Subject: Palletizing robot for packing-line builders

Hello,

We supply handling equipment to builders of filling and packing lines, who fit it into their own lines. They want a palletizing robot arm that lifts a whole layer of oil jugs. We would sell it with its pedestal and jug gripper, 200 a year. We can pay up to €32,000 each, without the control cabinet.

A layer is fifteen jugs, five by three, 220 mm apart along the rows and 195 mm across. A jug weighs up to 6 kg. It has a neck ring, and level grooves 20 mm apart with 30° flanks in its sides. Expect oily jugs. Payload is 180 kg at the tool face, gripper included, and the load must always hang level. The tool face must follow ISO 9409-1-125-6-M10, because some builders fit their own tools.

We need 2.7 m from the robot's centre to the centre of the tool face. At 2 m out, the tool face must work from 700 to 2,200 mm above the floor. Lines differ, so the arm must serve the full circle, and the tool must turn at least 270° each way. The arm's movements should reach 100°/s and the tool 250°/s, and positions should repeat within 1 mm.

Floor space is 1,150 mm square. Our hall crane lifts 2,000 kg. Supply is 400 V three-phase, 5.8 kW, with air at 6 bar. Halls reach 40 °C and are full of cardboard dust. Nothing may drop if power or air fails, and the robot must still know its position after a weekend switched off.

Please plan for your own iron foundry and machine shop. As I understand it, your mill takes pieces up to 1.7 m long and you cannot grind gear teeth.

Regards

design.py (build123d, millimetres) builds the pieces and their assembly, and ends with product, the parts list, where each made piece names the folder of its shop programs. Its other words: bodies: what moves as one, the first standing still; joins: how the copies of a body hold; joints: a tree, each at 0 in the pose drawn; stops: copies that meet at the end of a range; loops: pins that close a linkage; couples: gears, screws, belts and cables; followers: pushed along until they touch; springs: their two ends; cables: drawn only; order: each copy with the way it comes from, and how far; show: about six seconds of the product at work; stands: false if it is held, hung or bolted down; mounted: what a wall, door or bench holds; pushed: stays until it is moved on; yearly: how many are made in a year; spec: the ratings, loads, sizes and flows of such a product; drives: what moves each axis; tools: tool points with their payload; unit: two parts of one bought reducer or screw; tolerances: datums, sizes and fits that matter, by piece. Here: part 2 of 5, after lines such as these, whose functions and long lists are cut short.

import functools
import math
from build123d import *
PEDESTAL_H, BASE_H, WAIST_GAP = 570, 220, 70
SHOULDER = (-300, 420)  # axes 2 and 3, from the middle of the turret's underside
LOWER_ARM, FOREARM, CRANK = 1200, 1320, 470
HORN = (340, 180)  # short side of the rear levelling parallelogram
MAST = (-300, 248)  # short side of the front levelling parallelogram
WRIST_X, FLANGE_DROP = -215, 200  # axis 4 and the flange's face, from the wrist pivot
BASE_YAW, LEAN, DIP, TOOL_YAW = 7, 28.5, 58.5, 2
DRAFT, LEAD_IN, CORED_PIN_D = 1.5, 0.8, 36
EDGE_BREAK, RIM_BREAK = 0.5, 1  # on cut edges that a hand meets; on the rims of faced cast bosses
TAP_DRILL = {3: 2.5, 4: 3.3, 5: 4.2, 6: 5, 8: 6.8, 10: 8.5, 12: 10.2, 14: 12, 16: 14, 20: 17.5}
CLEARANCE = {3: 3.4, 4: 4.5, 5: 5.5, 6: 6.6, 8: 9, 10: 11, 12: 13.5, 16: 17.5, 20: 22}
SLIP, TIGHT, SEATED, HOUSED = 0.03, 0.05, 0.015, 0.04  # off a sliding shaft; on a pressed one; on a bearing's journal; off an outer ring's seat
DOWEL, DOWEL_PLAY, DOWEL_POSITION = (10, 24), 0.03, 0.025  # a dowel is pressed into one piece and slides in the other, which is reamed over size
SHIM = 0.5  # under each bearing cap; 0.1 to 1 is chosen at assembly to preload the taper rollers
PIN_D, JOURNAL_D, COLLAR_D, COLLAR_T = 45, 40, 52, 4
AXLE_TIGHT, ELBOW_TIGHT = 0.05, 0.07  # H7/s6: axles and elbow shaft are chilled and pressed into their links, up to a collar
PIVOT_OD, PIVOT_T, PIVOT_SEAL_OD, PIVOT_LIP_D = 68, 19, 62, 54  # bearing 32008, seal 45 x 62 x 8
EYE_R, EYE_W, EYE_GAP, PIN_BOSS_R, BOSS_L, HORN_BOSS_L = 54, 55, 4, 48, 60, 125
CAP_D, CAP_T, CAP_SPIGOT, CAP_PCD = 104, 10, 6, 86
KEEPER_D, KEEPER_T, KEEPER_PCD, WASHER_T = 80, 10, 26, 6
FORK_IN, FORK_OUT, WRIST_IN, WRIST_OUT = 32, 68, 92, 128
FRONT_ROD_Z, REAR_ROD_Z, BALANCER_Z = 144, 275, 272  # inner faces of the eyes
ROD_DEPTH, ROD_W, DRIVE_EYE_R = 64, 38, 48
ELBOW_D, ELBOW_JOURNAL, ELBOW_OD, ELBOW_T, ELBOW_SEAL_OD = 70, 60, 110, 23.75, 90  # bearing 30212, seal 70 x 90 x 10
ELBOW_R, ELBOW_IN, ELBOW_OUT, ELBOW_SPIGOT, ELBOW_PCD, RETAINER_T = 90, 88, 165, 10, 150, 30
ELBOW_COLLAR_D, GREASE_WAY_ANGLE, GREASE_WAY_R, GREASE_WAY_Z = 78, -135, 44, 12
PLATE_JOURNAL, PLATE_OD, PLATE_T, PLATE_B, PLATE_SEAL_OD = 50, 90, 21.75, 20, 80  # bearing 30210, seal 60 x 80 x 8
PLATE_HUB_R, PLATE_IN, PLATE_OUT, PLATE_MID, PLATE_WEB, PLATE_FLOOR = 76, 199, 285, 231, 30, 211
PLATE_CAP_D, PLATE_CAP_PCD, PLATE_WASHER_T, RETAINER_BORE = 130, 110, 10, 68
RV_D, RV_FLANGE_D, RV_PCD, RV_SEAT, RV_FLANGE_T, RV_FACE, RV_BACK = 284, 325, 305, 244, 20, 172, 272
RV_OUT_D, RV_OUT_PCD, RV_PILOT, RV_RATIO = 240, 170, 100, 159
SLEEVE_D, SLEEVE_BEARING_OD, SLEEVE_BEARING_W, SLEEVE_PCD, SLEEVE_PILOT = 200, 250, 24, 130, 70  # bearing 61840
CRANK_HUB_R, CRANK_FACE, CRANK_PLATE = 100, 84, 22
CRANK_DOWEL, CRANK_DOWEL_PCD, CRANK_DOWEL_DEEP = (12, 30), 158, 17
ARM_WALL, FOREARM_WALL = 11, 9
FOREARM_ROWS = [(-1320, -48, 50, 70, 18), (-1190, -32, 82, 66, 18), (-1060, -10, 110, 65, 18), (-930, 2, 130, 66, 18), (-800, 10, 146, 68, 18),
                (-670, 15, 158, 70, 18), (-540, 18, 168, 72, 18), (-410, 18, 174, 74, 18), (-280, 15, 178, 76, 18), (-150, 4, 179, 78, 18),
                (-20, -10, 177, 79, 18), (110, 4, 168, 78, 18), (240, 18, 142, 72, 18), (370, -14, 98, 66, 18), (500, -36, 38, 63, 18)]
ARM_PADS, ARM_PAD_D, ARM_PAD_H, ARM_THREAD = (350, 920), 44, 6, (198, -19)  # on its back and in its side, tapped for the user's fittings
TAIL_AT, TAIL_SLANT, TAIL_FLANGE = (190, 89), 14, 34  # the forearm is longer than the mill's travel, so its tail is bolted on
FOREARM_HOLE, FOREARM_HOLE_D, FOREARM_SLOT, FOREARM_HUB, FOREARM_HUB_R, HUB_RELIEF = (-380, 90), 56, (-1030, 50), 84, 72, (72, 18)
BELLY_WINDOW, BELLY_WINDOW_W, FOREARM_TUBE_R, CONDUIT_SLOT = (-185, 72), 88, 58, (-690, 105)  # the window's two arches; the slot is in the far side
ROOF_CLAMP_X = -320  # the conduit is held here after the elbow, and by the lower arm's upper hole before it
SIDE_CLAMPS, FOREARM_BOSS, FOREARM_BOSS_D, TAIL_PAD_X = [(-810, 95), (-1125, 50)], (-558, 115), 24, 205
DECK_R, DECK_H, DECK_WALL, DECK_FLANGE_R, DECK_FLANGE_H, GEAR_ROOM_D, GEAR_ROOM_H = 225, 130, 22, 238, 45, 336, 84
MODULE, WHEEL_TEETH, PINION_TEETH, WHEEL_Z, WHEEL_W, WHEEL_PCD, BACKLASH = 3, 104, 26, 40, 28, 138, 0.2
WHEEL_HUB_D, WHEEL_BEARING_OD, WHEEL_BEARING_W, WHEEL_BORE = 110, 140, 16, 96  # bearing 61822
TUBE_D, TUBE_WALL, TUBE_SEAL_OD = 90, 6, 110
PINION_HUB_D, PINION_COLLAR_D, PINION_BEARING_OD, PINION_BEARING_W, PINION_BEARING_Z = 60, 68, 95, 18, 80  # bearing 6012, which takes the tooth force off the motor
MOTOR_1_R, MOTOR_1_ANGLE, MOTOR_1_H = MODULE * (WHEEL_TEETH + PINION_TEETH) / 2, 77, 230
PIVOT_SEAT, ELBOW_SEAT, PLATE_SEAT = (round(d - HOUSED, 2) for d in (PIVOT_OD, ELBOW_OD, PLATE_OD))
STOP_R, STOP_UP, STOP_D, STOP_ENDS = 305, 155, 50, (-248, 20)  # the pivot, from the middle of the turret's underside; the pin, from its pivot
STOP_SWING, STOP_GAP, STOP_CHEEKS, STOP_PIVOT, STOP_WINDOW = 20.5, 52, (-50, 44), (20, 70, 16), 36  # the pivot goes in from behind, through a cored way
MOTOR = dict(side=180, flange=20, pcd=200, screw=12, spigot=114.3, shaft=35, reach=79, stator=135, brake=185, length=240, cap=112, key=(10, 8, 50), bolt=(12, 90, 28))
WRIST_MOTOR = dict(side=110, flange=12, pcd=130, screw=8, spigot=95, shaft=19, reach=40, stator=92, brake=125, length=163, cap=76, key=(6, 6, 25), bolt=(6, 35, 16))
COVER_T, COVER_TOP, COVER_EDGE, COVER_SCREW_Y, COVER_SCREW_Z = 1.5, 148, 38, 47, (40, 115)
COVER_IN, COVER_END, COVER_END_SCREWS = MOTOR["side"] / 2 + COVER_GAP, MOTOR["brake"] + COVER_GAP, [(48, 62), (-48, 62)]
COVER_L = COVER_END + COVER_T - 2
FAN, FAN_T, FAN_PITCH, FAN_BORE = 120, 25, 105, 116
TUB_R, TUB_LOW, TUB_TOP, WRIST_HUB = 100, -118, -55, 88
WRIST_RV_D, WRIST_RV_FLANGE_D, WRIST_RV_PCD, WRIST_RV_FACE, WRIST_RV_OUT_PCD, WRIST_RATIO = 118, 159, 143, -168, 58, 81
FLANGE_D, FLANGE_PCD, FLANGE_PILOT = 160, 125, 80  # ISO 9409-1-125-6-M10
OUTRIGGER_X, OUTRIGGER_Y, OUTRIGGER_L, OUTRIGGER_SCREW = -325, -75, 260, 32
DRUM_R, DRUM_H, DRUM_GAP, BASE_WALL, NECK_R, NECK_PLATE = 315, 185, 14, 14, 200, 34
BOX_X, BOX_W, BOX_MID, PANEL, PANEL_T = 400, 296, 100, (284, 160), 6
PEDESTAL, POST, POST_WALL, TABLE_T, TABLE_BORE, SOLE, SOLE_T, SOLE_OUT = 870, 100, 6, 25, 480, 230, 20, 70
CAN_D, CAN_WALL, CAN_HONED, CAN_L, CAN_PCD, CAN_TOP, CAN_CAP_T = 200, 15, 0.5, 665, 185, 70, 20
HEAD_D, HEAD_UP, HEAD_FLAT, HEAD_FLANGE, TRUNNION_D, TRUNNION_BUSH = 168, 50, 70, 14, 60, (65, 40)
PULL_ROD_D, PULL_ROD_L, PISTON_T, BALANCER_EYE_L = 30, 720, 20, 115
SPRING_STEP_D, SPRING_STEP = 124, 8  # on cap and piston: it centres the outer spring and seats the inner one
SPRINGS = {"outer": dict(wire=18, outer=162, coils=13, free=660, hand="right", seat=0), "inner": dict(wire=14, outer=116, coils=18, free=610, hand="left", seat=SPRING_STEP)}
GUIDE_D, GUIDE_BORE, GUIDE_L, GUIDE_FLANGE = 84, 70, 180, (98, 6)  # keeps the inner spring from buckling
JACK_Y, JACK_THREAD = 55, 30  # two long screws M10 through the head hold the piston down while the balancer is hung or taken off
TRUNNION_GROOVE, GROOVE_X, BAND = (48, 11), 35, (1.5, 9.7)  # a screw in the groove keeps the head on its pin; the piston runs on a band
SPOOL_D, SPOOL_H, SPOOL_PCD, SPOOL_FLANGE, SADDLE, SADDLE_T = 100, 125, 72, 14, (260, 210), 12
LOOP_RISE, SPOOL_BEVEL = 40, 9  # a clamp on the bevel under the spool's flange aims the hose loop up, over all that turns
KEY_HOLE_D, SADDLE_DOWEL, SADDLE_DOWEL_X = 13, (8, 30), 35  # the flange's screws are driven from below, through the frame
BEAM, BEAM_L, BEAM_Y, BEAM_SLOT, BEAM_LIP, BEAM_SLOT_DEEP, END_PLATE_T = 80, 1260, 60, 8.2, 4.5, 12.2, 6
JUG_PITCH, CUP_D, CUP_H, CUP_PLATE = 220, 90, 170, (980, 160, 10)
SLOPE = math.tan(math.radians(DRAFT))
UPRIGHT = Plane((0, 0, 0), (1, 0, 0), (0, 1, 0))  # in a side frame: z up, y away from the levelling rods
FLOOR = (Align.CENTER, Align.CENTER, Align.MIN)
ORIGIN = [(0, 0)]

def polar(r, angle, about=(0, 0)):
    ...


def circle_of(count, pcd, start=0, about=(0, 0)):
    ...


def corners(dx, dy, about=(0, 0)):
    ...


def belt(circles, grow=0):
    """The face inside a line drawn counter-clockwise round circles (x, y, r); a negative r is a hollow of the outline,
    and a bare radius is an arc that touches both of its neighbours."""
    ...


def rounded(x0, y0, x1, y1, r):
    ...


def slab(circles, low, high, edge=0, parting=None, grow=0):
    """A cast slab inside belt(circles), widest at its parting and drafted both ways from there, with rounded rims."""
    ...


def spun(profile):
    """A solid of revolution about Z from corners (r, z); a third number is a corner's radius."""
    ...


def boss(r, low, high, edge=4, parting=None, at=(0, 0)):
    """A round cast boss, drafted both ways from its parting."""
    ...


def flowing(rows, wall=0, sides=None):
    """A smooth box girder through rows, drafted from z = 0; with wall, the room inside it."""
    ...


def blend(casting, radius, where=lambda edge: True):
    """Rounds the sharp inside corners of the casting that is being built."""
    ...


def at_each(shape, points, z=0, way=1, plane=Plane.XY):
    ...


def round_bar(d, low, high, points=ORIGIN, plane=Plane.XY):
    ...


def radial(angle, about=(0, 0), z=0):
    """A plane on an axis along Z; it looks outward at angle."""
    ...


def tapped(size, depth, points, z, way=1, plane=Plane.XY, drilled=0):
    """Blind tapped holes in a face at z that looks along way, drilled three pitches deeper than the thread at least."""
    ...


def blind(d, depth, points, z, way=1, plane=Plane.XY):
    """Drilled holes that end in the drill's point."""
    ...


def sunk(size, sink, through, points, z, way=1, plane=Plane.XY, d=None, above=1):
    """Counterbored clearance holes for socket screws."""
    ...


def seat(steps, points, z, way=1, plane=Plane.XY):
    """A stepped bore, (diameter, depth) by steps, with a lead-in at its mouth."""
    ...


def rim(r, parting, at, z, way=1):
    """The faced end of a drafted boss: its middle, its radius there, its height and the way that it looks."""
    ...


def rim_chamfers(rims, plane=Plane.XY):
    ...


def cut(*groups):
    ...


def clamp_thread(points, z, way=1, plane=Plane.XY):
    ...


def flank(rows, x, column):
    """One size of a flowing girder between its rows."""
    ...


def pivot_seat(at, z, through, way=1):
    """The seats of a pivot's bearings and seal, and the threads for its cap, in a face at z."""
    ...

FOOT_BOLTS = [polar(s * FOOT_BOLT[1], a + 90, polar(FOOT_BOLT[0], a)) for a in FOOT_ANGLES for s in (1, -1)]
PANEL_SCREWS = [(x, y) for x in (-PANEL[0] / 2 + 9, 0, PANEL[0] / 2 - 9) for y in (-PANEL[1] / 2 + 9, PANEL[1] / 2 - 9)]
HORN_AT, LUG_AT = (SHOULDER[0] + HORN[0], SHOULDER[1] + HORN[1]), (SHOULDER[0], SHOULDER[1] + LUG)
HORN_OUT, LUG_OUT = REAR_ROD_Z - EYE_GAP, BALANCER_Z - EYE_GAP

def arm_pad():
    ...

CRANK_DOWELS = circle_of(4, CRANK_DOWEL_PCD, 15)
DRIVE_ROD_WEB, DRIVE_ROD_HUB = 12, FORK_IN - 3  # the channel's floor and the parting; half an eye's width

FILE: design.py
@functools.cache
def forearm_shell(stock=0):
    with BuildPart() as shell:
        add(flowing(FOREARM_ROWS))
        with Locations((CRANK + 100, 0, 0)):
            Box(200, 300, 300, mode=Mode.SUBTRACT)
        add(boss(EYE_R + 4, -WRIST_HUB - stock, WRIST_HUB + stock, 0, at=(-FOREARM, 0)))
        add(boss(FOREARM_HUB_R, -FOREARM_HUB - stock, FOREARM_HUB + stock, 0))
        blend(shell, 4, lambda edge: abs(edge.center().X) < 100)
        add(boss(EYE_R + 4, -FORK_OUT - stock, FORK_OUT + stock, 0, at=(CRANK, 0)))
        add(Pos(*FOREARM_BOSS, flank(FOREARM_ROWS, FOREARM_BOSS[0], 3)) * boss(FOREARM_BOSS_D / 2, -2, 4, 3, -2))
        add(radial(-90, (TAIL_PAD_X, flank(FOREARM_ROWS, TAIL_PAD_X, 1) - ARM_PAD_H)).location * arm_pad())
    return shell.part


TAIL_JOINT = Plane((*TAIL_AT, 0), (*polar(1, 90 - TAIL_SLANT), 0), (*polar(1, -TAIL_SLANT), 0))  # z runs down the tail
TAIL_SCREWS, TAIL_DOWELS, TAIL_EYE = [(24, 0), (-24, 0)], [(0, 52), (0, -52)], TAIL_JOINT.to_local_coords(Vector(CRANK, 0, 0))


@functools.cache
def forearm_core():
    """The hollow round the elbow's tube, the belly window and the side holes, with their prints."""
    with BuildPart() as core:
        add(flowing(FOREARM_ROWS[:13], FOREARM_WALL))
        split(bisect_by=TAIL_JOINT.offset(-48), keep=Keep.BOTTOM)
        extrude(UPRIGHT.offset(-FOREARM_HUB_R - 20) * belt([(x, 0, BELLY_WINDOW_W / 2) for x in BELLY_WINDOW]), 2 * FOREARM_HUB_R)
        cut(boss(FOREARM_TUBE_R, -100, 100, 0), boss(EYE_R - 4, -100, 100, 0, at=(-FOREARM, 0)))
        add(boss(FOREARM_HOLE_D / 2 + 2, -105, 105, 0, at=FOREARM_HOLE))
        for (x, y), high, parting in ((FOREARM_SLOT, 95, 0), (CONDUIT_SLOT, -40, -40)):
            add(slab([(x - 34, y - 6, 18), (x + 34, y + 6, 18)], -95, high, 0, parting))
        add(boss(ELBOW_D / 2 - 4, -FOREARM_HUB - 30, FOREARM_HUB + 30, 0))
        add(boss(PIN_D / 2 - 3, -WRIST_HUB - 30, WRIST_HUB + 30, 0, at=(-FOREARM, 0)))
    return core.part


FOREARM_CLAMPS = [Plane((ROOF_CLAMP_X, flank(FOREARM_ROWS, ROOF_CLAMP_X, 2) - FOREARM_WALL - 0.5, 0), (-1, 0, 0), (0, -1, 0)),  # inside its top, by the side hole
                  *[Plane((x, y, -flank(FOREARM_ROWS, x, 3)), Vector(*SIDE_CLAMPS[1]) - Vector(*SIDE_CLAMPS[0]), (0, 0, -1)) for x, y in SIDE_CLAMPS]]
WRIST_SEAT = WRIST_HUB - HUB_RELIEF[1]


def make_forearm():
    with BuildPart() as arm:
        add(forearm_shell())
        split(bisect_by=TAIL_JOINT, keep=Keep.BOTTOM)
        cut(forearm_core())
        cut(seat([(ELBOW_D, 2 * FOREARM_HUB + 1)], ORIGIN, -FOREARM_HUB, -1), seat([(PIN_D, 2 * WRIST_HUB)], [(-FOREARM, 0)], -WRIST_SEAT, -1))
        cut([seat([HUB_RELIEF], [(-FOREARM, 0)], way * WRIST_HUB, way)[0] for way in (1, -1)])
        cut(tapped(20, 35, TAIL_SCREWS, 0, 1, TAIL_JOINT), round_bar(DOWEL[0], -54, 1, TAIL_DOWELS, TAIL_JOINT), *[round_bar(8, -FOREARM_WALL - 3, 2, plane=at) for at in FOREARM_CLAMPS])
    return arm.part


def tail_casting(stock=0):
    """z = 0 is the joint's face; the bolts' heads lie in a pocket behind the fork."""
    with BuildPart() as fork:
        add(forearm_shell(stock))
        split(bisect_by=TAIL_JOINT.offset(-stock))
        cut(slab([(CRANK + 90, 130, 15), (CRANK - 95, 130, 15), (CRANK - 150, -10, 15), (CRANK - 150, -90, 15), (CRANK + 90, -90, 15)], -FORK_IN, FORK_IN, 6))
    with BuildPart() as tail:
        add(TAIL_JOINT.to_local_coords(fork.part))
        extrude(Pos(0, 0, TAIL_FLANGE + 2) * belt(rounded(-43, -FORK_IN - 1, 43, FORK_IN + 1, 8)), 160, mode=Mode.SUBTRACT)
    return tail.part


TAIL_SIDE, TAIL_RIMS = Plane(TAIL_JOINT.location.inverse()), [rim(EYE_R + 4, 0, (CRANK, 0), way * FORK_OUT, way) for way in (1, -1)]


def make_forearm_tail():
    with BuildPart() as tail:
        add(tail_casting())
        cheeks = tail.faces().filter_by(Axis.Y).sort_by(Axis.Y)
        chamfer(cheeks[0].edges() + cheeks[-1].edges(), RIM_BREAK)
        cut([TAIL_JOINT.to_local_coords(tool) for way in (1, -1) for tool in pivot_seat((CRANK, 0), way * FORK_OUT, FORK_OUT - FORK_IN, way)])
        cut(sunk(20, 2, TAIL_FLANGE + 3, TAIL_SCREWS, TAIL_FLANGE + 2), round_bar(DOWEL[0] + DOWEL_PLAY, -1, 14, TAIL_DOWELS))
    return tail.part


MAST_BOSS_IN, MAST_OUT = FRONT_ROD_Z + EYE_W + EYE_GAP, FRONT_ROD_Z - EYE_GAP  # on the elbow plate and on the wrist


def elbow_plate_casting(stock=0):
    outline = [(0, 0, PLATE_HUB_R - 4), -1400, (*HORN, 44), -1800, (*MAST, 44), -650]
    with BuildPart() as plate:
        add(slab(outline, PLATE_MID - PLATE_WEB / 2, PLATE_MID + PLATE_WEB / 2, 7))
        for end in (-PLATE_WEB, PLATE_WEB):
            ovals = [Pos(8, 132, PLATE_MID + z) * Rot(0, 0, -6) * Wire([Edge.make_ellipse(118 + abs(z) * SLOPE * 2, 50 + abs(z) * SLOPE * 2)]) for z in (0, end)]
            cut(Solid.make_loft(ovals))
        add(boss(PLATE_HUB_R, PLATE_IN, PLATE_OUT + stock, 0, PLATE_MID))
        add(boss(PIN_BOSS_R, MAST_BOSS_IN - stock, MAST_BOSS_IN + BOSS_L + stock, 0, PLATE_MID, MAST))
        add(boss(PIN_BOSS_R, HORN_OUT - BOSS_L - stock, HORN_OUT + stock, 0, PLATE_MID, HORN))
        blend(plate, 4.5)
    return plate.part


PLATE_RIMS = [rim(PLATE_HUB_R, PLATE_MID, (0, 0), PLATE_OUT),
              *[rim(PIN_BOSS_R, PLATE_MID, at, z, way) for at, low in ((MAST, MAST_BOSS_IN), (HORN, HORN_OUT - BOSS_L)) for z, way in ((low, -1), (low + BOSS_L, 1))]]


def make_elbow_plate():
    with BuildPart() as plate:
        add(elbow_plate_casting())
        cut(rim_chamfers(PLATE_RIMS))
        cut(seat([(PLATE_SEAT, PLATE_OUT - PLATE_FLOOR), (PLATE_SEAL_OD, PLATE_OUT - PLATE_IN - 3), (ELBOW_JOURNAL + 8, PLATE_OUT - PLATE_IN + 2)], ORIGIN, PLATE_OUT),
            tapped(6, 15, circle_of(6, PLATE_CAP_PCD, 30), PLATE_OUT), seat([(PIN_D, BOSS_L + 1)], [HORN], HORN_OUT), seat([(PIN_D, BOSS_L + 1)], [MAST], MAST_BOSS_IN, -1))
    return plate.part


def rod_casting(length, stock=0):
    """z = 0 is the eyes' inner face."""
    neck, side = 330, 1000 + ROD_DEPTH / 2
    outline = [(0, 0, EYE_R - 6), (neck - 100, -side, -1000), (length - neck + 100, -side, -1000), (length, 0, EYE_R - 6), (length - neck + 100, side, -1000), (neck - 100, side, -1000)]
    with BuildPart() as rod:
        add(slab(outline, (EYE_W - ROD_W) / 2, (EYE_W + ROD_W) / 2, 8))
        add([boss(EYE_R + 1, -stock, EYE_W + stock, 0, at=(x, 0)) for x in (0, length)])
        blend(rod, 8)
    return rod.part


def eye_rims(*places):
    return [rim(EYE_R + 1, EYE_W / 2, (x, 0), z, way) for x in places for z, way in ((0, -1), (EYE_W, 1))]


def make_rear_rod():
    with BuildPart() as rod:
        add(rod_casting(LOWER_ARM))
        cut(pivot_seat((0, 0), EYE_W, EYE_W), pivot_seat((LOWER_ARM, 0), EYE_W, EYE_W), rim_chamfers(eye_rims(0, LOWER_ARM)))
    return rod.part


def make_front_rod():
    with BuildPart() as rod:
        add(rod_casting(FOREARM))
        cut(pivot_seat((0, 0), EYE_W, EYE_W), pivot_seat((FOREARM, 0), 0, EYE_W, -1), rim_chamfers(eye_rims(0, FOREARM)))
    return rod.part


AXIS_4 = (WRIST_X, 0)
OUTRIGGER_FACE = Plane((0, OUTRIGGER_Y, 0), (0, 0, 1), (-1, 0, 0))
WRIST_FRAME = [(0, 0, EYE_R + 1), -1500, (*MAST, 44), -1500, (-312, TUB_LOW + 28, 24), (-150, TUB_LOW + 64, 60)]
WRIST_PORTS, WRIST_CLAMP = circle_of(2, 136, 0, AXIS_4), (-99, 45.4, -112)
WRIST_RIMS = [*[rim(EYE_R + 3, way * WRIST_IN, (0, 0), way * WRIST_OUT, way) for way in (1, -1)],
              *[rim(PIN_BOSS_R, MAST_OUT - BOSS_L, MAST, z, way) for z, way in ((MAST_OUT - BOSS_L, -1), (MAST_OUT, 1))]]


def wrist_casting(stock=0):
    far = [(0, 0, EYE_R + 1), (-95, 15, 30), (-290, -70, 20), (-290, TUB_LOW + 24, 20), (-150, TUB_LOW + 64, 60)]
    window = [(-254, 128, 16), (-254, -42, 16), (-205, -42, 16), (-112, 22, 10)]
    with BuildPart() as wrist:
        add(slab(WRIST_FRAME, WRIST_IN + 6, WRIST_OUT - 3, 6, WRIST_IN + 6))
        cut(slab(window, WRIST_IN, WRIST_OUT + 5, 0, WRIST_OUT + 5))
        add(slab(far, 3 - WRIST_OUT, -WRIST_IN - 6, 6, -WRIST_IN - 6))
        extrude(Pos(0, 0, -WRIST_IN - 12) * belt(rounded(-305, TUB_LOW + 6, -125, TUB_LOW + 30, 8)), 2 * WRIST_IN + 24)
        add(UPRIGHT.location * Pos(*AXIS_4) * spun([(0, TUB_LOW - stock), (84, TUB_LOW - stock), (86, TUB_LOW + 4), (TUB_R, TUB_LOW + 4, 10), (TUB_R - 4, TUB_TOP - 4, 8), (0, TUB_TOP - 4)]))
        extrude(UPRIGHT.location * Pos(*AXIS_4, TUB_TOP - 5) * belt([(*p, 12) for p in ((66, 0), (46, 46), (-46, 46), (-66, 0), (-46, -46), (46, -46))]), 5 + stock)
        extrude(OUTRIGGER_FACE.offset(-WRIST_X + 70) * belt(rounded(-46, -18, 46, 18, 6)), WRIST_X - OUTRIGGER_X - 70 + stock)
        for way in (1, -1):
            add(at_each(boss(EYE_R + 3, WRIST_IN, WRIST_OUT + stock, 0, WRIST_IN), ORIGIN, 0, way))
        add(boss(PIN_BOSS_R, MAST_OUT - BOSS_L - stock, MAST_OUT + stock, 0, MAST_OUT - BOSS_L - stock, MAST))
        blend(wrist, 2.5, lambda edge: edge.center().Y > -30)
        cut(round_bar(CORED_PIN_D, MAST_OUT - BOSS_L - 10, MAST_OUT + 10, [MAST]))
        cut(UPRIGHT.location * Pos(*AXIS_4) * spun([(0, TUB_LOW - 10), (52, TUB_LOW - 10), (50, TUB_TOP - 24, 6), (18, TUB_TOP - 24), (18, TUB_TOP + 10), (0, TUB_TOP + 10)]))
        extrude(Pos(0, 0, -12) * belt(rounded(WRIST_X - 78, TUB_LOW + 28, WRIST_X + 78, TUB_TOP - 18, 5)), 24, mode=Mode.SUBTRACT)  # grease way
    return wrist.part


def make_wrist_housing():
    with BuildPart() as wrist:
        add(wrist_casting())
        cut(rim_chamfers(WRIST_RIMS))
        for way in (1, -1):
            cut(pivot_seat((0, 0), way * WRIST_OUT, WRIST_OUT - WRIST_IN, way))
        cut(seat([(PIN_D, BOSS_L + 1)], [MAST], MAST_OUT), seat([(WRIST_RV_D, 16)], [AXIS_4], TUB_LOW, -1, UPRIGHT), tapped(6, 18, circle_of(12, WRIST_RV_PCD, 0, AXIS_4), TUB_LOW, -1, UPRIGHT),
            seat([(WRIST_MOTOR["spigot"], 5), (52, 13), (44, 26)], [AXIS_4], TUB_TOP, 1, UPRIGHT), tapped(8, 18, circle_of(4, WRIST_MOTOR["pcd"], 45, AXIS_4), TUB_TOP, 1, UPRIGHT),
            tapped(8, 18, [(s * OUTRIGGER_SCREW, 0) for s in (1, -1)], -OUTRIGGER_X, 1, OUTRIGGER_FACE), round_bar(6, TUB_TOP - 20, TUB_TOP + 1, WRIST_PORTS, UPRIGHT))
        cut(clamp_thread(ORIGIN, 0, 1, Plane(WRIST_CLAMP, (1, 0, 0), (0, 1, 0))))
    return wrist.part


EYE_END = Plane((0, 0, EYE_W / 2), (0, 1, 0), (1, 0, 0))


def balancer_eye_casting(stock=0):
    outline = [(0, 0, EYE_R - 2), -200, (BALANCER_EYE_L - 2, -20, 8), (BALANCER_EYE_L - 2, 20, 8), -200]
    with BuildPart() as eye:
        add(slab(outline, 4, EYE_W - 4, 5))
        add(boss(EYE_R + 1, -stock, EYE_W + stock, 0))
        blend(eye, 3.5)
    return eye.part


def make_balancer_eye():
    with BuildPart() as eye:
        add(balancer_eye_casting())
        split(bisect_by=EYE_END.offset(BALANCER_EYE_L), keep=Keep.BOTTOM)
        cut(pivot_seat((0, 0), EYE_W, EYE_W), tapped(20, 38, ORIGIN, BALANCER_EYE_L, 1, EYE_END), rim_chamfers(eye_rims(0)))
    return eye.part


# ================================================================ turned pieces
def cap_body(d, thick, spigot_d, spigot, recess):
    """A bearing cap: z = 0 bears on the housing, and the spigot under it presses the outer ring through a shim."""
    r, inner = spigot_d / 2 - 0.05, spigot_d / 2 - 5
    return spun([(0, recess), (inner, recess), (inner, -spigot), (r - 0.5, -spigot), (r, 0.5 - spigot), (r, 0), (d / 2, 0), (d / 2, thick - 1.5), (d / 2 - 1.5, thick), (0, thick)])


def pivot_cap_blank():
    return cap_body(CAP_D, CAP_T, PIVOT_OD, CAP_SPIGOT - SHIM, 2)


def elbow_cap_blank():
    return cap_body(PLATE_CAP_D, CAP_T, PLATE_OD, ELBOW_SPIGOT - SHIM, 2)


def bearing_cap(blank, pcd):
    """Six screws, and a grease nipple in the middle."""
    with BuildPart() as cap:
        add(blank)
        cut(sunk(6, 6, CAP_T + 1, circle_of(6, pcd, 30), CAP_T), round_bar(6, 0, CAP_T + 1))
    return cap.part


def make_pivot_cap():
    return bearing_cap(pivot_cap_blank(), CAP_PCD)


def make_elbow_cap():
    return bearing_cap(elbow_cap_blank(), PLATE_CAP_PCD)


def make_pin_keeper():
    with BuildPart() as keeper:
        Cylinder(KEEPER_D / 2, KEEPER_T, align=FLOOR)
        chamfer(keeper.edges().sort_by(Axis.Z)[-1], 1.5)
        cut(sunk(6, 6, KEEPER_T + 1, circle_of(4, KEEPER_PCD), KEEPER_T))
    return keeper.part


def end_washer(d, thick):
    with BuildPart() as washer:
        add(spun([(5.5, 0), (d / 2, 0), (d / 2, thick - 0.5), (d / 2 - 0.5, thick), (11.2, thick), (5.5, thick - 5.7)]))
    return washer.part


def make_pivot_washer():
    return end_washer(JOURNAL_D + 8, WASHER_T)


def make_elbow_washer():
    return end_washer(PLATE_JOURNAL + 10, PLATE_WASHER_T)


def stepped(steps):
    """A shaft from (diameter, from z, to z), with lead-ins at its ends and steps."""
    profile = [(0, steps[0][1])]
    for k, (d, low, high) in enumerate(steps):
        before, after = steps[k - 1][0] if k else 0, steps[k + 1][0] if steps[k + 1:] else 0
        profile += [(d / 2 - LEAD_IN, low), (d / 2, low + LEAD_IN)] if d - before > 2 else [(d / 2, low)]
        profile += [(d / 2, high - LEAD_IN), (d / 2 - LEAD_IN, high)] if d - after > 2 else [(d / 2, high)]
    return spun([*profile, (0, steps[-1][2])])


PIN_SHOULDER, PIN_END = EYE_GAP + 11, EYE_GAP + 10.5 + 2 * PIVOT_T


def pin_steps(boss_length):
    return [(PIN_D - SLIP, 0.5 - boss_length, 0), (COLLAR_D, 0, EYE_GAP - 1), (PIN_D, EYE_GAP - 1, PIN_SHOULDER), (JOURNAL_D + SEATED, PIN_SHOULDER, PIN_END)]


def pivot_pin(boss_length):
    """An overhung pin: z = 0 is the collar's seat on the boss."""
    with BuildPart() as pin:
        add(stepped(pin_steps(boss_length)))
        cut(tapped(10, 24, ORIGIN, PIN_END), tapped(6, 16, circle_of(4, KEEPER_PCD), 0.5 - boss_length, -1))
    return pin.part


def make_pivot_pin():
    return pivot_pin(BOSS_L)


def make_horn_pin():
    return pivot_pin(HORN_BOSS_L)


def axle_steps(hub, outside):
    shoulder, end = outside - CAP_SPIGOT - PIVOT_T, outside - CAP_SPIGOT - 1
    return [(JOURNAL_D + SEATED, -end, -shoulder), (PIN_D, -shoulder, -hub - COLLAR_T), (COLLAR_D, -hub - COLLAR_T, -hub), (PIN_D + AXLE_TIGHT, -hub, hub),
            (PIN_D - SLIP, hub, shoulder), (JOURNAL_D + SEATED, shoulder, end)]


FORK_STEPS, WRIST_STEPS = axle_steps(DRIVE_ROD_HUB, FORK_OUT), axle_steps(WRIST_SEAT, WRIST_OUT)


def groove(d, low, high):
    return spun([(d / 2, low), (d / 2 + 10, low), (d / 2 + 10, high), (d / 2, high)])


def make_fork_axle():
    with BuildPart() as axle:
        add(stepped(FORK_STEPS))
    return axle.part


def make_wrist_axle():
    with BuildPart() as axle:
        add(stepped(WRIST_STEPS))
        cut(at_each(Solid.make_cone(4.5, 0, 4.5), ORIGIN, WRIST_STEPS[-1][2], -1))  # centre hole
    return axle.part


ELBOW_SHOULDER = ELBOW_OUT - ELBOW_SPIGOT - ELBOW_T
PLATE_SHOULDER, PLATE_TOP = PLATE_FLOOR + PLATE_T - PLATE_B, PLATE_OUT - ELBOW_SPIGOT - PLATE_T + PLATE_B
ELBOW_STEPS = [(ELBOW_JOURNAL + SEATED, ELBOW_SPIGOT + 1 - ELBOW_OUT, -ELBOW_SHOULDER), (ELBOW_D, -ELBOW_SHOULDER, -FOREARM_HUB - COLLAR_T), (ELBOW_COLLAR_D, -FOREARM_HUB - COLLAR_T, -FOREARM_HUB),
               (ELBOW_D + ELBOW_TIGHT, -FOREARM_HUB, FOREARM_HUB), (ELBOW_D - SLIP, FOREARM_HUB, ELBOW_SHOULDER), (ELBOW_JOURNAL + SEATED, ELBOW_SHOULDER, PLATE_SHOULDER),
               (PLATE_JOURNAL + SEATED, PLATE_SHOULDER, PLATE_TOP - 0.5)]


def make_elbow_shaft():
    with BuildPart() as shaft:
        add(stepped(ELBOW_STEPS))
        cut(tapped(10, 24, ORIGIN, PLATE_TOP - 0.5))
    return shaft.part


def make_elbow_spacer():
    with BuildPart() as spacer:
        Cylinder(PLATE_JOURNAL / 2 + 5, PLATE_OUT - ELBOW_SPIGOT - PLATE_FLOOR - 2 * PLATE_T, align=FLOOR)
        Hole(PLATE_JOURNAL / 2 + 0.15)
    return spacer.part


GREASE_WAY, GREASE_OUTLET = radial(GREASE_WAY_ANGLE, z=GREASE_WAY_Z), polar(GREASE_WAY_R, GREASE_WAY_ANGLE)
GREASE_WAY_L, GREASE_OUTLET_D, ELBOW_RECESS = ELBOW_R - GREASE_WAY_R + 3, 3, 4


def grease_way():
    """From a nipple in the rim of an elbow cap to the recess over its bearing."""
    return tapped(6, 8, ORIGIN, ELBOW_R, 1, GREASE_WAY, GREASE_WAY_L) + blind(GREASE_OUTLET_D, GREASE_WAY_Z - ELBOW_RECESS, [GREASE_OUTLET], ELBOW_RECESS, -1)


def make_elbow_retainer():
    r, inner, low = ELBOW_OD / 2 - 0.05, ELBOW_OD / 2 - 6, SHIM - ELBOW_SPIGOT
    with BuildPart() as ring:
        add(spun([(inner, low), (r - 0.5, low), (r, low + 0.5), (r, 0), (ELBOW_R, 0), (ELBOW_R, RETAINER_T - 2), (ELBOW_R - 2, RETAINER_T),
                  (PLATE_SEAL_OD / 2 + LEAD_IN, RETAINER_T), (PLATE_SEAL_OD / 2, RETAINER_T - LEAD_IN), (PLATE_SEAL_OD / 2, RETAINER_T - 10), (RETAINER_BORE / 2, RETAINER_T - 10),
                  (RETAINER_BORE / 2, ELBOW_RECESS), (inner, ELBOW_RECESS)]))
        cut(sunk(8, 15, RETAINER_T + 1, circle_of(8, ELBOW_PCD, 22.5), RETAINER_T), grease_way())
    return ring.part


BALANCER_MID = BALANCER_Z + EYE_W / 2
TRUNNION_SHOULDER, TRUNNION_END = BALANCER_MID - HEAD_FLAT - 1 - ELBOW_OUT, BALANCER_MID + TRUNNION_BUSH[1] / 2 - ELBOW_OUT
TRUNNION_PIN = (TRUNNION_D - 2 * SLIP, TRUNNION_SHOULDER, TRUNNION_END)
TRUNNION_NECK = (TRUNNION_GROOVE[0], *[BALANCER_MID - ELBOW_OUT - GROOVE_X + s * TRUNNION_GROOVE[1] / 2 for s in (-1, 1)])


def make_trunnion():
    """The far cap of the elbow, whose pin carries the balancer."""
    r, inner, pin, low = ELBOW_OD / 2 - 0.05, ELBOW_OD / 2 - 6, TRUNNION_PIN[0] / 2, SHIM - ELBOW_SPIGOT
    with BuildPart() as trunnion:
        add(spun([(0, ELBOW_RECESS), (inner, ELBOW_RECESS), (inner, low), (r - 0.5, low), (r, low + 0.5), (r, 0), (ELBOW_R, 0), (ELBOW_R, 22), (ELBOW_R - 2, 24), (52, 24),
                  (42, 32), (42, TRUNNION_SHOULDER), (pin, TRUNNION_SHOULDER), (pin, TRUNNION_END - 1.5), (pin - 1.5, TRUNNION_END), (0, TRUNNION_END)]))
        cut(sunk(8, 9, 25, circle_of(8, ELBOW_PCD, 22.5), 24), groove(*TRUNNION_NECK), grease_way())
    return trunnion.part


SLEEVE_L, SLEEVE_JOURNAL = RV_FACE - CRANK_FACE, (SLEEVE_D + SEATED, 8, 8 + SLEEVE_BEARING_W)

def make_crank_sleeve():
    """From the axis 3 reducer (z = 0) to the crank; the lower arm's far bearing runs on it."""
    r, pilot, (d, low, high) = SLEEVE_D / 2, SLEEVE_PILOT / 2 - 0.02, SLEEVE_JOURNAL
    with BuildPart() as sleeve:
        add(spun([(RV_PILOT / 2 + LEAD_IN, 0), (r + 7, 0), (r + 7, low), (d / 2, low), (d / 2, high), (r - 1, high + 1), (r - 1, SLEEVE_L - 10), (r - 11, SLEEVE_L), (pilot, SLEEVE_L),
                  (pilot, SLEEVE_L + 5.5), (pilot - 0.5, SLEEVE_L + 6), (25, SLEEVE_L + 6), (25, 8), (RV_PILOT / 2, 8), (RV_PILOT / 2, LEAD_IN)]))
        cut(tapped(16, 32, circle_of(12, RV_OUT_PCD, 15), 0, -1), sunk(16, 34, SLEEVE_L + 1, circle_of(12, SLEEVE_PCD), 0, -1),
            round_bar(CRANK_DOWEL[0], SLEEVE_L - CRANK_DOWEL_DEEP, SLEEVE_L + 1, CRANK_DOWELS))
    return sleeve.part


def teeth(count):
    """An involute spur gear's outline, with a tooth on +X."""
    pitch, pressure = MODULE * count / 2, math.radians(20)
    base, tip, root = pitch * math.cos(pressure), pitch + MODULE, pitch - 1.25 * MODULE
    involute = lambda r: math.tan(a := math.acos(min(base / r, 1))) - a
    half = lambda r: math.degrees((math.pi * MODULE - BACKLASH) / (4 * pitch) + involute(pitch) - involute(r))
    start, edges = max(base, root), []
    for k in range(count):
        at = lambda r, s, k=k: polar(r, 360 * k / count + s * half(r))
        flank = (start, (start + tip) / 2, tip)
        edges += [Edge.make_three_point_arc(*[at(r, -1) for r in flank]), Edge.make_three_point_arc(at(tip, -1), at(tip, 0), at(tip, 1)), Edge.make_three_point_arc(*[at(r, 1) for r in flank[::-1]]),
                  Edge.make_three_point_arc(at(root, 1), polar(root, 360 * (k + 0.5) / count), at(root, -1, k + 1))]
        if start > root:
            edges += [Edge.make_line(at(root, -1), at(start, -1)), Edge.make_line(at(start, 1), at(root, 1))]
    return Face(Wire(edges))


def toothed(count, low, high):
    """What the hob takes from a blank between low and high."""
    return Solid.make_cylinder(MODULE * (count / 2 + 2), high - low, Plane.XY.offset(low)) - Solid.extrude(Pos(0, 0, low) * teeth(count), (0, 0, high - low))


WHEEL_TOP = GEAR_ROOM_H + WHEEL_BEARING_W - WHEEL_Z


def centre_gear_blank():
    tip, hub, bore, step = MODULE * (WHEEL_TEETH / 2 + 1), WHEEL_HUB_D / 2, WHEEL_BORE / 2, GEAR_ROOM_H - WHEEL_Z
    with BuildPart() as wheel:
        add(spun([(hub + LEAD_IN, 0), (tip, 0), (tip, WHEEL_W), (hub + 5, WHEEL_W), (hub + 5, step), (hub + SEATED / 2, step), (hub + SEATED / 2, WHEEL_TOP - LEAD_IN), (hub - LEAD_IN, WHEEL_TOP),
                  (bore, WHEEL_TOP), (bore, 6), (hub, 6), (hub, LEAD_IN)]))
        cut(round_bar(CLEARANCE[8], -1, WHEEL_W + 1, circle_of(8, WHEEL_PCD)))
    return wheel.part


def make_centre_gear():
    with BuildPart() as wheel:
        add(centre_gear_blank())
        cut(toothed(WHEEL_TEETH, -1, WHEEL_W + 1))
    return wheel.part


PINION_W, PINION_L, PINION_SOCKET = WHEEL_W + 4, MOTOR_1_H - 10 - WHEEL_Z + 2, MOTOR["reach"] - 10
PINION_BORE, PINION_Z = MOTOR["shaft"] + SLIP, WHEEL_Z - 2
PINION_JOURNAL = (PINION_HUB_D + SEATED, PINION_BEARING_Z - PINION_Z, PINION_BEARING_Z + PINION_BEARING_W - PINION_Z)
KEY_TOP = {35: 20.8, 30: 18.3, 19: 12.3}  # DIN 6885 hub keyways, from the axis


def pinion_blank(stock=0):
    tip, bore = MODULE * (PINION_TEETH / 2 + 1), PINION_BORE / 2 - stock
    (d, low, high), collar, shank = PINION_JOURNAL, PINION_COLLAR_D / 2, PINION_HUB_D / 2 - 1
    with BuildPart() as pinion:
        add(spun([(10.5, 0), (tip, 0), (tip, PINION_W), (collar, PINION_W), (collar, low), (d / 2, low), (d / 2, high), (shank, high + 2),
                  (shank, PINION_L - 1), (shank - 1, PINION_L), (bore + LEAD_IN, PINION_L), (bore, PINION_L - LEAD_IN),
                  (bore, PINION_L - PINION_SOCKET), (6.75, PINION_L - PINION_SOCKET), (6.75, 45), (10.5, 45)]))
    return pinion.part


def make_waist_pinion():
    with BuildPart() as pinion:
        add(pinion_blank())
        cut(toothed(PINION_TEETH, -1, PINION_W + 1))
        with Locations((KEY_TOP[35] / 2, 0, PINION_L)):
            Box(KEY_TOP[35], MOTOR["key"][0], 2 * (MOTOR["key"][2] + 2), mode=Mode.SUBTRACT)
    return pinion.part


TUBE_TOP, GUARD_D, GUARD_GRIP, GUARD_LIP = DECK_H + 16, 124, 8, 6
TUBE_L = NECK_PLATE - 6 + WAIST_GAP + TUBE_TOP
TUBE_STEPS = [(TUBE_D + 2 * SLIP, 2, 22), (TUBE_D, 23, TUBE_L - 3)]  # pressed into the base; under the seal


def make_cable_tube():
    r, bore = TUBE_D / 2, TUBE_D / 2 - TUBE_WALL
    with BuildPart() as tube:
        add(spun([(bore, 0), (r - 1, 0), *[(d / 2, z) for d, *ends in TUBE_STEPS for z in ends], (r - 1.5, TUBE_L), (bore + 2, TUBE_L), (bore, TUBE_L - 2)]))
    return tube.part


def make_cable_guard():
    """Is pressed on the cable tube, whose end is at z = 0, and keeps the harness off its edge."""
    r, grip, bore = GUARD_D / 2, TUBE_D / 2 - TIGHT + 0.01, TUBE_D / 2 - TUBE_WALL
    with BuildPart() as guard:
        add(spun([(bore, 0), (grip, 0), (grip, LEAD_IN - GUARD_GRIP), (grip + LEAD_IN, -GUARD_GRIP), (r, -GUARD_GRIP), (r, GUARD_LIP - 2), (r - 2, GUARD_LIP),
                  (bore + 4, GUARD_LIP), (bore, GUARD_LIP - 4)]))
    return guard.part


def make_stop_pin():
    """Hangs from its pivot, which lies along x."""
    with BuildPart() as pin:
        add(round_bar(STOP_D, *STOP_ENDS))
        cut(round_bar(STOP_PIVOT[0], -STOP_D, STOP_D, plane=Plane.YZ))
    return pin.part


FLANGE_T, FLANGE_SCREWS, FLANGE_DOWEL = FLANGE_DROP + WRIST_RV_FACE, circle_of(6, FLANGE_PCD, 30), polar(FLANGE_PCD / 2, 0)


def make_tool_flange():
    """ISO 9409-1-125-6-M10 at z = 0; the skirt shields the reducer's seal."""
    r, pilot = FLANGE_D / 2, FLANGE_PILOT / 2
    with BuildPart() as flange:
        add(spun([(0, 8), (pilot, 8), (pilot, LEAD_IN), (pilot + LEAD_IN, 0), (r - 1, 0), (r, 1), (r, FLANGE_T + 11), (r - 1, FLANGE_T + 12), (62, FLANGE_T + 12), (62, FLANGE_T),
                  (16 + LEAD_IN, FLANGE_T), (16, FLANGE_T - LEAD_IN), (16, FLANGE_T - 5), (0, FLANGE_T - 5)]))
        cut(sunk(10, 11, FLANGE_T, circle_of(6, WRIST_RV_OUT_PCD), 8, -1), tapped(10, 18, FLANGE_SCREWS, 0, -1), round_bar(DOWEL[0], -1, 14, [FLANGE_DOWEL]))
    return flange.part


# ================================================================ balancer: z = 0 on the trunnion, the rod toward -z, the lower arm toward +x
HEAD_SIDE = Plane((0, 0, 0), (0, 1, 0), (1, 0, 0))
CAN_BORE, VENT, VENT_D = CAN_D - 2 * CAN_WALL + CAN_HONED, (28, 0), 4.2
JACKS, CAN_SPIGOT = [(0, JACK_Y), (0, -JACK_Y)], 10


def balancer_head_blank():
    r, low = HEAD_D / 2, -CAN_TOP
    return spun([(0, low - 5), (CAN_BORE / 2 - 1.5, low - 5), (CAN_BORE / 2 - 0.5, low - 4), (CAN_BORE / 2 - 0.5, low), (CAN_D / 2, low), (CAN_D / 2, low + HEAD_FLANGE), (r, low + HEAD_FLANGE),
                 (r, HEAD_UP - 10), (r - 10, HEAD_UP), (0, HEAD_UP)])


def make_balancer_head():
    low = -CAN_TOP
    with BuildPart() as head:
        add(balancer_head_blank())
        cut(round_bar(CLEARANCE[8], low - 1, low + HEAD_FLANGE + 1, circle_of(12, CAN_PCD, 15)))
        with Locations((HEAD_FLAT + 20, 0, low + HEAD_FLANGE + 60.5)):
            Box(40, HEAD_D, 120, mode=Mode.SUBTRACT)
        cut(seat([(TRUNNION_BUSH[0] + 2, HEAD_FLAT - TRUNNION_BUSH[1] / 2 - 1), (TRUNNION_BUSH[0], HEAD_FLAT + TRUNNION_BUSH[1] / 2), (TRUNNION_D + 1, HEAD_FLAT + TRUNNION_BUSH[1] / 2 + 2)],
                 ORIGIN, HEAD_FLAT, 1, HEAD_SIDE), round_bar(10, TRUNNION_D / 2, HEAD_UP + 1, [(GROOVE_X, 0)]))
        cut(round_bar(10, low, HEAD_UP + 1, JACKS), blind(CLEARANCE[10], HEAD_UP - JACK_THREAD - low, JACKS, low, -1), round_bar(CLEARANCE[10], low - 6, low, JACKS))
    return head.part


def make_balancer_tube():
    with BuildPart() as tube:
        Cylinder(CAN_D / 2, CAN_L, align=FLOOR)
        Hole(CAN_BORE / 2)
        cut(tapped(8, 20, circle_of(12, CAN_PCD, 15), CAN_L), tapped(8, 20, circle_of(12, CAN_PCD, 15), 0, -1))
    return tube.part


def make_balancer_cap():
    """z = 0 bears on the tube; the spigot's face seats the outer spring, and its step holds the guide's flange under the inner one."""
    r, step, recess, low = CAN_BORE / 2 - 0.5, SPRING_STEP_D / 2, GUIDE_FLANGE[0] / 2 + 0.2, -CAN_SPIGOT - SPRING_STEP
    with BuildPart() as cap:
        add(spun([(17, low + GUIDE_FLANGE[1]), (recess, low + GUIDE_FLANGE[1]), (recess, low + LEAD_IN), (recess + LEAD_IN, low), (step - 1, low), (step, low + 1), (step, -CAN_SPIGOT),
                  (r - 1, -CAN_SPIGOT), (r, 1 - CAN_SPIGOT), (r, 0), (CAN_D / 2, 0), (CAN_D / 2, CAN_CAP_T - 2), (CAN_D / 2 - 2, CAN_CAP_T), (17 + LEAD_IN, CAN_CAP_T), (17, CAN_CAP_T - LEAD_IN)]))
        cut(round_bar(CLEARANCE[8], -1, CAN_CAP_T + 1, circle_of(12, CAN_PCD, 15)), round_bar(VENT_D, low, CAN_CAP_T + 1, [VENT]))
    return cap.part


def make_spring_guide():
    """z = 0 is level with the inner spring's seat."""
    r, bore, rim, thick = GUIDE_D / 2, GUIDE_BORE / 2, GUIDE_FLANGE[0] / 2, GUIDE_FLANGE[1]
    with BuildPart() as guide:
        add(spun([(bore, -thick), (rim, -thick), (rim, 0), (r, 0), (r, GUIDE_L - 15), (r - 4, GUIDE_L), (bore, GUIDE_L)]))
    return guide.part


def make_balancer_rod():
    with BuildPart() as rod:
        Cylinder(PULL_ROD_D / 2, PULL_ROD_L, align=FLOOR)
        cut(tapped(20, 42, ORIGIN, PULL_ROD_L), tapped(20, 42, ORIGIN, 0, -1))
    return rod.part


BAND_SEAT = (CAN_BORE - 2 * BAND[0] - 0.4, 5, 5.2 + BAND[1])


def make_balancer_piston():
    """z = 0 seats the outer spring; the step centres it and seats the inner one, which the hub centres."""
    r, step, hub, low = CAN_BORE / 2 - 0.5, SPRING_STEP_D / 2, GUIDE_D / 2 + 1, -SPRING_STEP - 12
    with BuildPart() as piston:
        add(spun([(11, PISTON_T), (11, 0), (15.2, 0), (15.2, low), (hub - 1, low), (hub, low + 1), (hub, -SPRING_STEP), (step - 1, -SPRING_STEP), (step, 1 - SPRING_STEP), (step, 0),
                  (r - 1, 0), (r, 1), (r, PISTON_T - 1), (r - 1, PISTON_T)]))
        cut(groove(*BAND_SEAT))
    return piston.part


def toward(angle, length):
    return Vector(*polar(length, angle))


ELBOW_AT = Vector(*SHOULDER) + toward(90 + LEAN, LOWER_ARM)
BALANCER_SPAN = (ELBOW_AT - Vector(*LUG_AT)).length
SPRING_FITTED = round(CAN_TOP + CAN_L - CAN_SPIGOT - (BALANCER_SPAN - BALANCER_EYE_L - PULL_ROD_L), 2)


def spring(wire, outer, seat, **_):
    with BuildPart() as coil:
        Cylinder(outer / 2, SPRING_FITTED - 2 * seat, align=FLOOR)
        Hole(outer / 2 - wire)
    return coil.part


def make_outer_spring():
    return spring(**SPRINGS["outer"])


def make_inner_spring():
    return spring(**SPRINGS["inner"])


# ================================================================ sheet, plate and sections
def plate(width, depth, thick, radius, holes):
    """A flat piece on z = 0; holes maps a diameter to its places."""
    with BuildPart() as flat:
        with BuildSketch():
            RectangleRounded(width, depth, radius)
            for d, points in holes.items():
                with Locations(*points):
                    Circle(d / 2, mode=Mode.SUBTRACT)
        extrude(amount=thick)
    return flat.part


def dressed(blank, bore=None):
    """A flat piece with its outline, and the hole of diameter bore, chamfered on both sides."""
    with BuildPart() as flat:
        add(blank)
        outline = [edge for face in flat.faces().filter_by(Axis.Z) for edge in face.outer_wire().edges()]
        chamfer(outline + [edge for edge in flat.edges().filter_by(GeomType.CIRCLE) if 2 * edge.radius == bore], EDGE_BREAK)
    return flat.part


def box_tube(side, wall, length):
    with BuildPart() as tube:
        with BuildSketch():
            RectangleRounded(side, side, 1.5 * wall)
            RectangleRounded(side - 2 * wall, side - 2 * wall, 0.5 * wall, mode=Mode.SUBTRACT)
        extrude(amount=length)
    return tube.part


POST_AT, POST_L, RAIL_L = (PEDESTAL - POST) / 2, PEDESTAL_H - TABLE_T - SOLE_T, PEDESTAL - 2 * POST
ANCHORS = [(SOLE / 2 - 30, SOLE / 2 - 30), (SOLE / 2 - 30, 30 - SOLE / 2), (30 - SOLE / 2, SOLE / 2 - 30)]


def make_pedestal_post():
    return box_tube(POST, POST_WALL, POST_L)


def make_pedestal_rail():
    return box_tube(POST, POST_WALL, RAIL_L)


def pedestal_top_blank():
    return plate(PEDESTAL + 10, PEDESTAL + 10, TABLE_T, 12, {20: FOOT_BOLTS, TABLE_BORE: ORIGIN})


def make_pedestal_top():
    return dressed(pedestal_top_blank(), TABLE_BORE)


def make_pedestal_sole():
    return plate(SOLE, SOLE, SOLE_T, 10, {22: ANCHORS})


SOCKETS = {"power": ((-62, 25), (61, 35)), "signal": ((50, 25), (48, 35))}  # heavy-duty housings 10B and 6B: place and cut-out
AIR_INLET, EARTH_STUD = (105, -40), (-110, -45)
SOCKET_SCREWS = {k: corners(w / 2 + 11, 16, at) for k, (at, (w, h)) in SOCKETS.items()}
BOARD, BOARD_AT, BOARD_UP = (110, 44), (0, -34), 10
BOARD_HOLES = corners(BOARD[0] / 2 - 5, BOARD[1] / 2 - 5)
CELL_HOLDER, CELL_HOLDER_HOLES = (-42, 12), [(-18.3, y) for y in (12, -12)]  # Keystone 2479, 3 x AAA; only its solder pins hold it
BOARD_PLUGS = [(x, y) for x in (28, 40) for y in (-7, 7)]
HATCH, LID, LID_HOLES = (116, 50), (140, 62, 3), corners(64, 18)  # the cells come out on their lid while the controller is on
LID_SCREWS = [(BOARD_AT[0] + x, BOARD_AT[1] + y) for x, y in LID_HOLES]


def make_connector_panel():
    with BuildPart() as panel:
        add(plate(*PANEL, PANEL_T, 5, {CLEARANCE[6]: PANEL_SCREWS, 4: sum(SOCKET_SCREWS.values(), LID_SCREWS), 16.5: [AIR_INLET], 6: [EARTH_STUD]}))
        for at, size in (*SOCKETS.values(), (BOARD_AT, HATCH)):
            with BuildSketch():
                with Locations(at):
                    RectangleRounded(*size, 3)
            extrude(amount=PANEL_T, mode=Mode.SUBTRACT)
    return panel.part


def make_battery_lid():
    return plate(*LID, 4, {CLEARANCE[4]: LID_HOLES, CLEARANCE[3]: BOARD_HOLES})


def make_battery_board():
    """Keeps the four absolute encoders counting while the controller is off."""
    return plate(*BOARD, 1.6, 2, {3.2: BOARD_HOLES, 3.5: CELL_HOLDER_HOLES})


COVER_BEND, COVER_RELIEF, COVER_FLAP, COVER_NOTCH = 1.5, 1.5, (92, COVER_EDGE), 62  # inner radius; corner relief; lower edges of the two end flaps; radius round the encoder


def make_fan_cover():
    """A tray in the motor's frame: the fan's panel at y = COVER_TOP, two cheeks down the motor's sides, a flap at each end."""
    half, t, outer = COVER_IN + COVER_T, COVER_T, COVER_BEND + COVER_T
    low, high, flap = 2, 2 + COVER_L, COVER_IN - COVER_BEND - COVER_RELIEF
    with BuildPart() as cover:
        with BuildSketch(Plane.XY.offset(low + outer + COVER_RELIEF)):
            with BuildLine():
                FilletPolyline((-half, COVER_EDGE), (-half, COVER_TOP), (half, COVER_TOP), (half, COVER_EDGE), radius=outer)
                FilletPolyline((t - half, COVER_EDGE), (t - half, COVER_TOP - t), (half - t, COVER_TOP - t), (half - t, COVER_EDGE), radius=COVER_BEND)
                Line((-half, COVER_EDGE), (t - half, COVER_EDGE))
                Line((half, COVER_EDGE), (half - t, COVER_EDGE))
            make_face()
        extrude(amount=COVER_L - 2 * outer - 2 * COVER_RELIEF)
        with BuildSketch(Plane.YZ):
            with BuildLine():
                FilletPolyline((COVER_FLAP[0], low), (COVER_TOP, low), (COVER_TOP, high), (COVER_FLAP[1], high), radius=outer)
                FilletPolyline((COVER_FLAP[0], low + t), (COVER_TOP - t, low + t), (COVER_TOP - t, high - t), (COVER_FLAP[1], high - t), radius=COVER_BEND)
                Line((COVER_FLAP[0], low), (COVER_FLAP[0], low + t))
                Line((COVER_FLAP[1], high), (COVER_FLAP[1], high - t))
            make_face()
        extrude(amount=flap, both=True)
        cut(round_bar(2 * COVER_NOTCH, high - 5, high + 1), round_bar(FAN_BORE, -5, 1, plane=FAN_FACE), round_bar(CLEARANCE[4], -5, 1, corners(FAN_PITCH / 2, FAN_PITCH / 2), FAN_FACE),
            round_bar(CLEARANCE[5], -half - 1, half + 1, [(COVER_SCREW_Y, z) for z in COVER_SCREW_Z], Plane.YZ), round_bar(8, -half - 1, 0, [FAN_LEAD], Plane.YZ),
            round_bar(CLEARANCE[3], -half - 1, 0, [(FAN_BOX[0] + y, FAN_BOX[1] + x) for x, y in FAN_BOX_SCREWS], Plane.YZ), round_bar(CLEARANCE[5], high - 5, high + 1, COVER_END_SCREWS))
    return cover.part


FAN_FACE = Plane((0, COVER_TOP, 2 + COVER_L / 2), (1, 0, 0), (0, 1, 0))
FAN_LEAD, FAN_BOX, FAN_BOX_SCREWS = (COVER_TOP - 16, 2 + COVER_L / 2 + 48), (COVER_TOP - 52, 2 + COVER_L / 2), [(13, 0), (-13, 0)]
OUTRIGGER, OUTRIGGER_POST, OUTRIGGER_RISE, OUTRIGGER_FOOT_T = 35, (45, 75), 28, 8


POST_CLAMP = Plane((-OUTRIGGER_POST[0] / 2, 0, 35), (0, -1, 0), (-1, 0, 0))


def make_outrigger_foot():
    return plate(96, 92, OUTRIGGER_FOOT_T, 6, {CLEARANCE[8]: [(s * OUTRIGGER_SCREW, -OUTRIGGER_RISE + 6) for s in (1, -1)]})


def make_outrigger_arm():
    return box_tube(OUTRIGGER, 3, OUTRIGGER_L - OUTRIGGER_POST[0])


def make_outrigger_post():
    with BuildPart() as post:
        Box(OUTRIGGER_POST[0], OUTRIGGER_POST[0], OUTRIGGER_POST[1], align=FLOOR)
        cut(tapped(8, 16, ORIGIN, OUTRIGGER_POST[1]), clamp_thread(ORIGIN, 0, 1, POST_CLAMP))
    return post.part


# ================================================================ gripper
BEVEL_H = SPOOL_BEVEL * math.tan(math.radians(LOOP_RISE))
SPOOL_CLAMP = Plane(Pos((SPOOL_BEVEL - FLANGE_D) / 2, 0, BEVEL_H / 2 - SPOOL_FLANGE) * Rot(0, LOOP_RISE, 0) * Rot(180, 0, 0))


def make_gripper_spool():
    """z = 0 bears on the tool flange, ISO 9409-1-125-6-M10."""
    r, pilot, neck = FLANGE_D / 2, FLANGE_PILOT / 2 - 0.02, SPOOL_D / 2
    with BuildPart() as spool:
        add(spun([(25, 6), (pilot - 0.5, 6), (pilot, 5.5), (pilot, 0), (r, 0), (r, BEVEL_H - SPOOL_FLANGE), (r - SPOOL_BEVEL, -SPOOL_FLANGE), (neck, -SPOOL_FLANGE),
                  (neck, -SPOOL_H), (25, -SPOOL_H)]))
        cut(round_bar(CLEARANCE[10], -15, 1, FLANGE_SCREWS), round_bar(DOWEL[0] + DOWEL_PLAY, -15, 1, [FLANGE_DOWEL]), tapped(10, 24, circle_of(6, SPOOL_PCD), -SPOOL_H, -1),
            round_bar(8, -SPOOL_FLANGE - 4, 1, plane=SPOOL_CLAMP))
    return spool.part


SADDLE_SCREWS, SADDLE_DOWELS, CUP_PLATE_SCREWS = corners(110, BEAM_Y) + corners(75, BEAM_Y), corners(SADDLE_DOWEL_X, BEAM_Y), corners(1.5 * JUG_PITCH, BEAM_Y)
CUPS = [(k * JUG_PITCH, 0) for k in range(-2, 3)]
VALVE_X, VALVE_SCREWS, SADDLE_CLAMP, SINK_D = 95, [(25, 42), (25, -42)], (-88, 38), 22.4
REGULATOR_Y, REGULATOR_SCREWS = 88, [(15, 10), (-15, -10)]
VALVE_THREADS = [(VALVE_X + x, y) for x, y in VALVE_SCREWS] + [(x, REGULATOR_Y + y) for x, y in REGULATOR_SCREWS]


def make_gripper_saddle():
    with BuildPart() as saddle:
        add(plate(*SADDLE, SADDLE_T, 10, {CLEARANCE[10]: circle_of(6, SPOOL_PCD), CLEARANCE[8]: SADDLE_SCREWS, 4: VALVE_THREADS, 8: [SADDLE_CLAMP, *SADDLE_DOWELS], KEY_HOLE_D: FLANGE_SCREWS}))
        cut(at_each(Solid.make_cone(SINK_D / 2, 0, SINK_D / 2), circle_of(6, SPOOL_PCD)))
    return saddle.part


def beam_section():
    """80 x 80 profile with a slot 8 in each face."""
    half, lip, floor = BEAM / 2, BEAM / 2 - BEAM_LIP, BEAM / 2 - BEAM_SLOT_DEEP
    with BuildSketch() as section:
        RectangleRounded(BEAM, BEAM, 3)
        with PolarLocations(0, 4):
            Polygon((half + 1, BEAM_SLOT / 2), (lip, BEAM_SLOT / 2), (lip, 10), (lip - 4, 10), (floor, 6), (floor, -6), (lip - 4, -10), (lip, -10), (lip, -BEAM_SLOT / 2),
                    (half + 1, -BEAM_SLOT / 2), align=None, mode=Mode.SUBTRACT)
            Polygon((half - 4, 14), (half - 4, half - 4), (14, half - 4), (14, lip - 6), (8, floor - 4), (2, floor - 4), (2, 11), (11, 2), (floor - 4, 2), (floor - 4, 8), (lip - 6, 14),
                    align=None, mode=Mode.SUBTRACT)
        Circle(TAP_DRILL[10] / 2, mode=Mode.SUBTRACT)
    return section.face()


BEAM_FACE, BEAM_DOWEL_D, BEAM_DOWEL_DEEP = Plane((-BEAM / 2, 0, 0), (0, 0, 1), (-1, 0, 0)), SADDLE_DOWEL[0] + 0.1, SADDLE_DOWEL[1] - SADDLE_T + 2  # the face under the saddle
BEAM_KEY_HOLES, BEAM_DOWELS = ([(x, y + BEAM_Y) for x, y in points if y < 0] for points in (FLANGE_SCREWS, SADDLE_DOWELS))


def make_gripper_beam():
    with BuildPart() as beam:
        extrude(Pos(0, 0, -BEAM_L / 2) * beam_section(), BEAM_L, (0, 0, 1))
        cut(round_bar(10, BEAM_L / 2 - 24, BEAM_L / 2), round_bar(10, -BEAM_L / 2, 24 - BEAM_L / 2))
        cut(round_bar(KEY_HOLE_D, -BEAM - 1, 1, BEAM_KEY_HOLES, BEAM_FACE), blind(BEAM_DOWEL_D, BEAM_DOWEL_DEEP, BEAM_DOWELS, 0, 1, BEAM_FACE))
    return beam.part


def make_beam_end_plate():
    return plate(2 * BEAM_Y + BEAM, BEAM, END_PLATE_T, 3, {CLEARANCE[10]: [(BEAM_Y, 0), (-BEAM_Y, 0)]})


def cup_plate_blank():
    return plate(*CUP_PLATE, 8, {CLEARANCE[12]: CUPS, CLEARANCE[8]: CUP_PLATE_SCREWS, KEY_HOLE_D: FLANGE_SCREWS})


def make_cup_plate():
    return dressed(cup_plate_blank())


BLOCK_OFFSET, BLOCK_SCREW_X = 8, 17  # the screws pass beside the cross shaft
BLOCK_SCREWS, BLOCK_SET_SCREWS = [(BLOCK_SCREW_X, s * BEAM_Y) for s in (1, -1)], [(-BLOCK_OFFSET, s * 30) for s in (1, -1)]
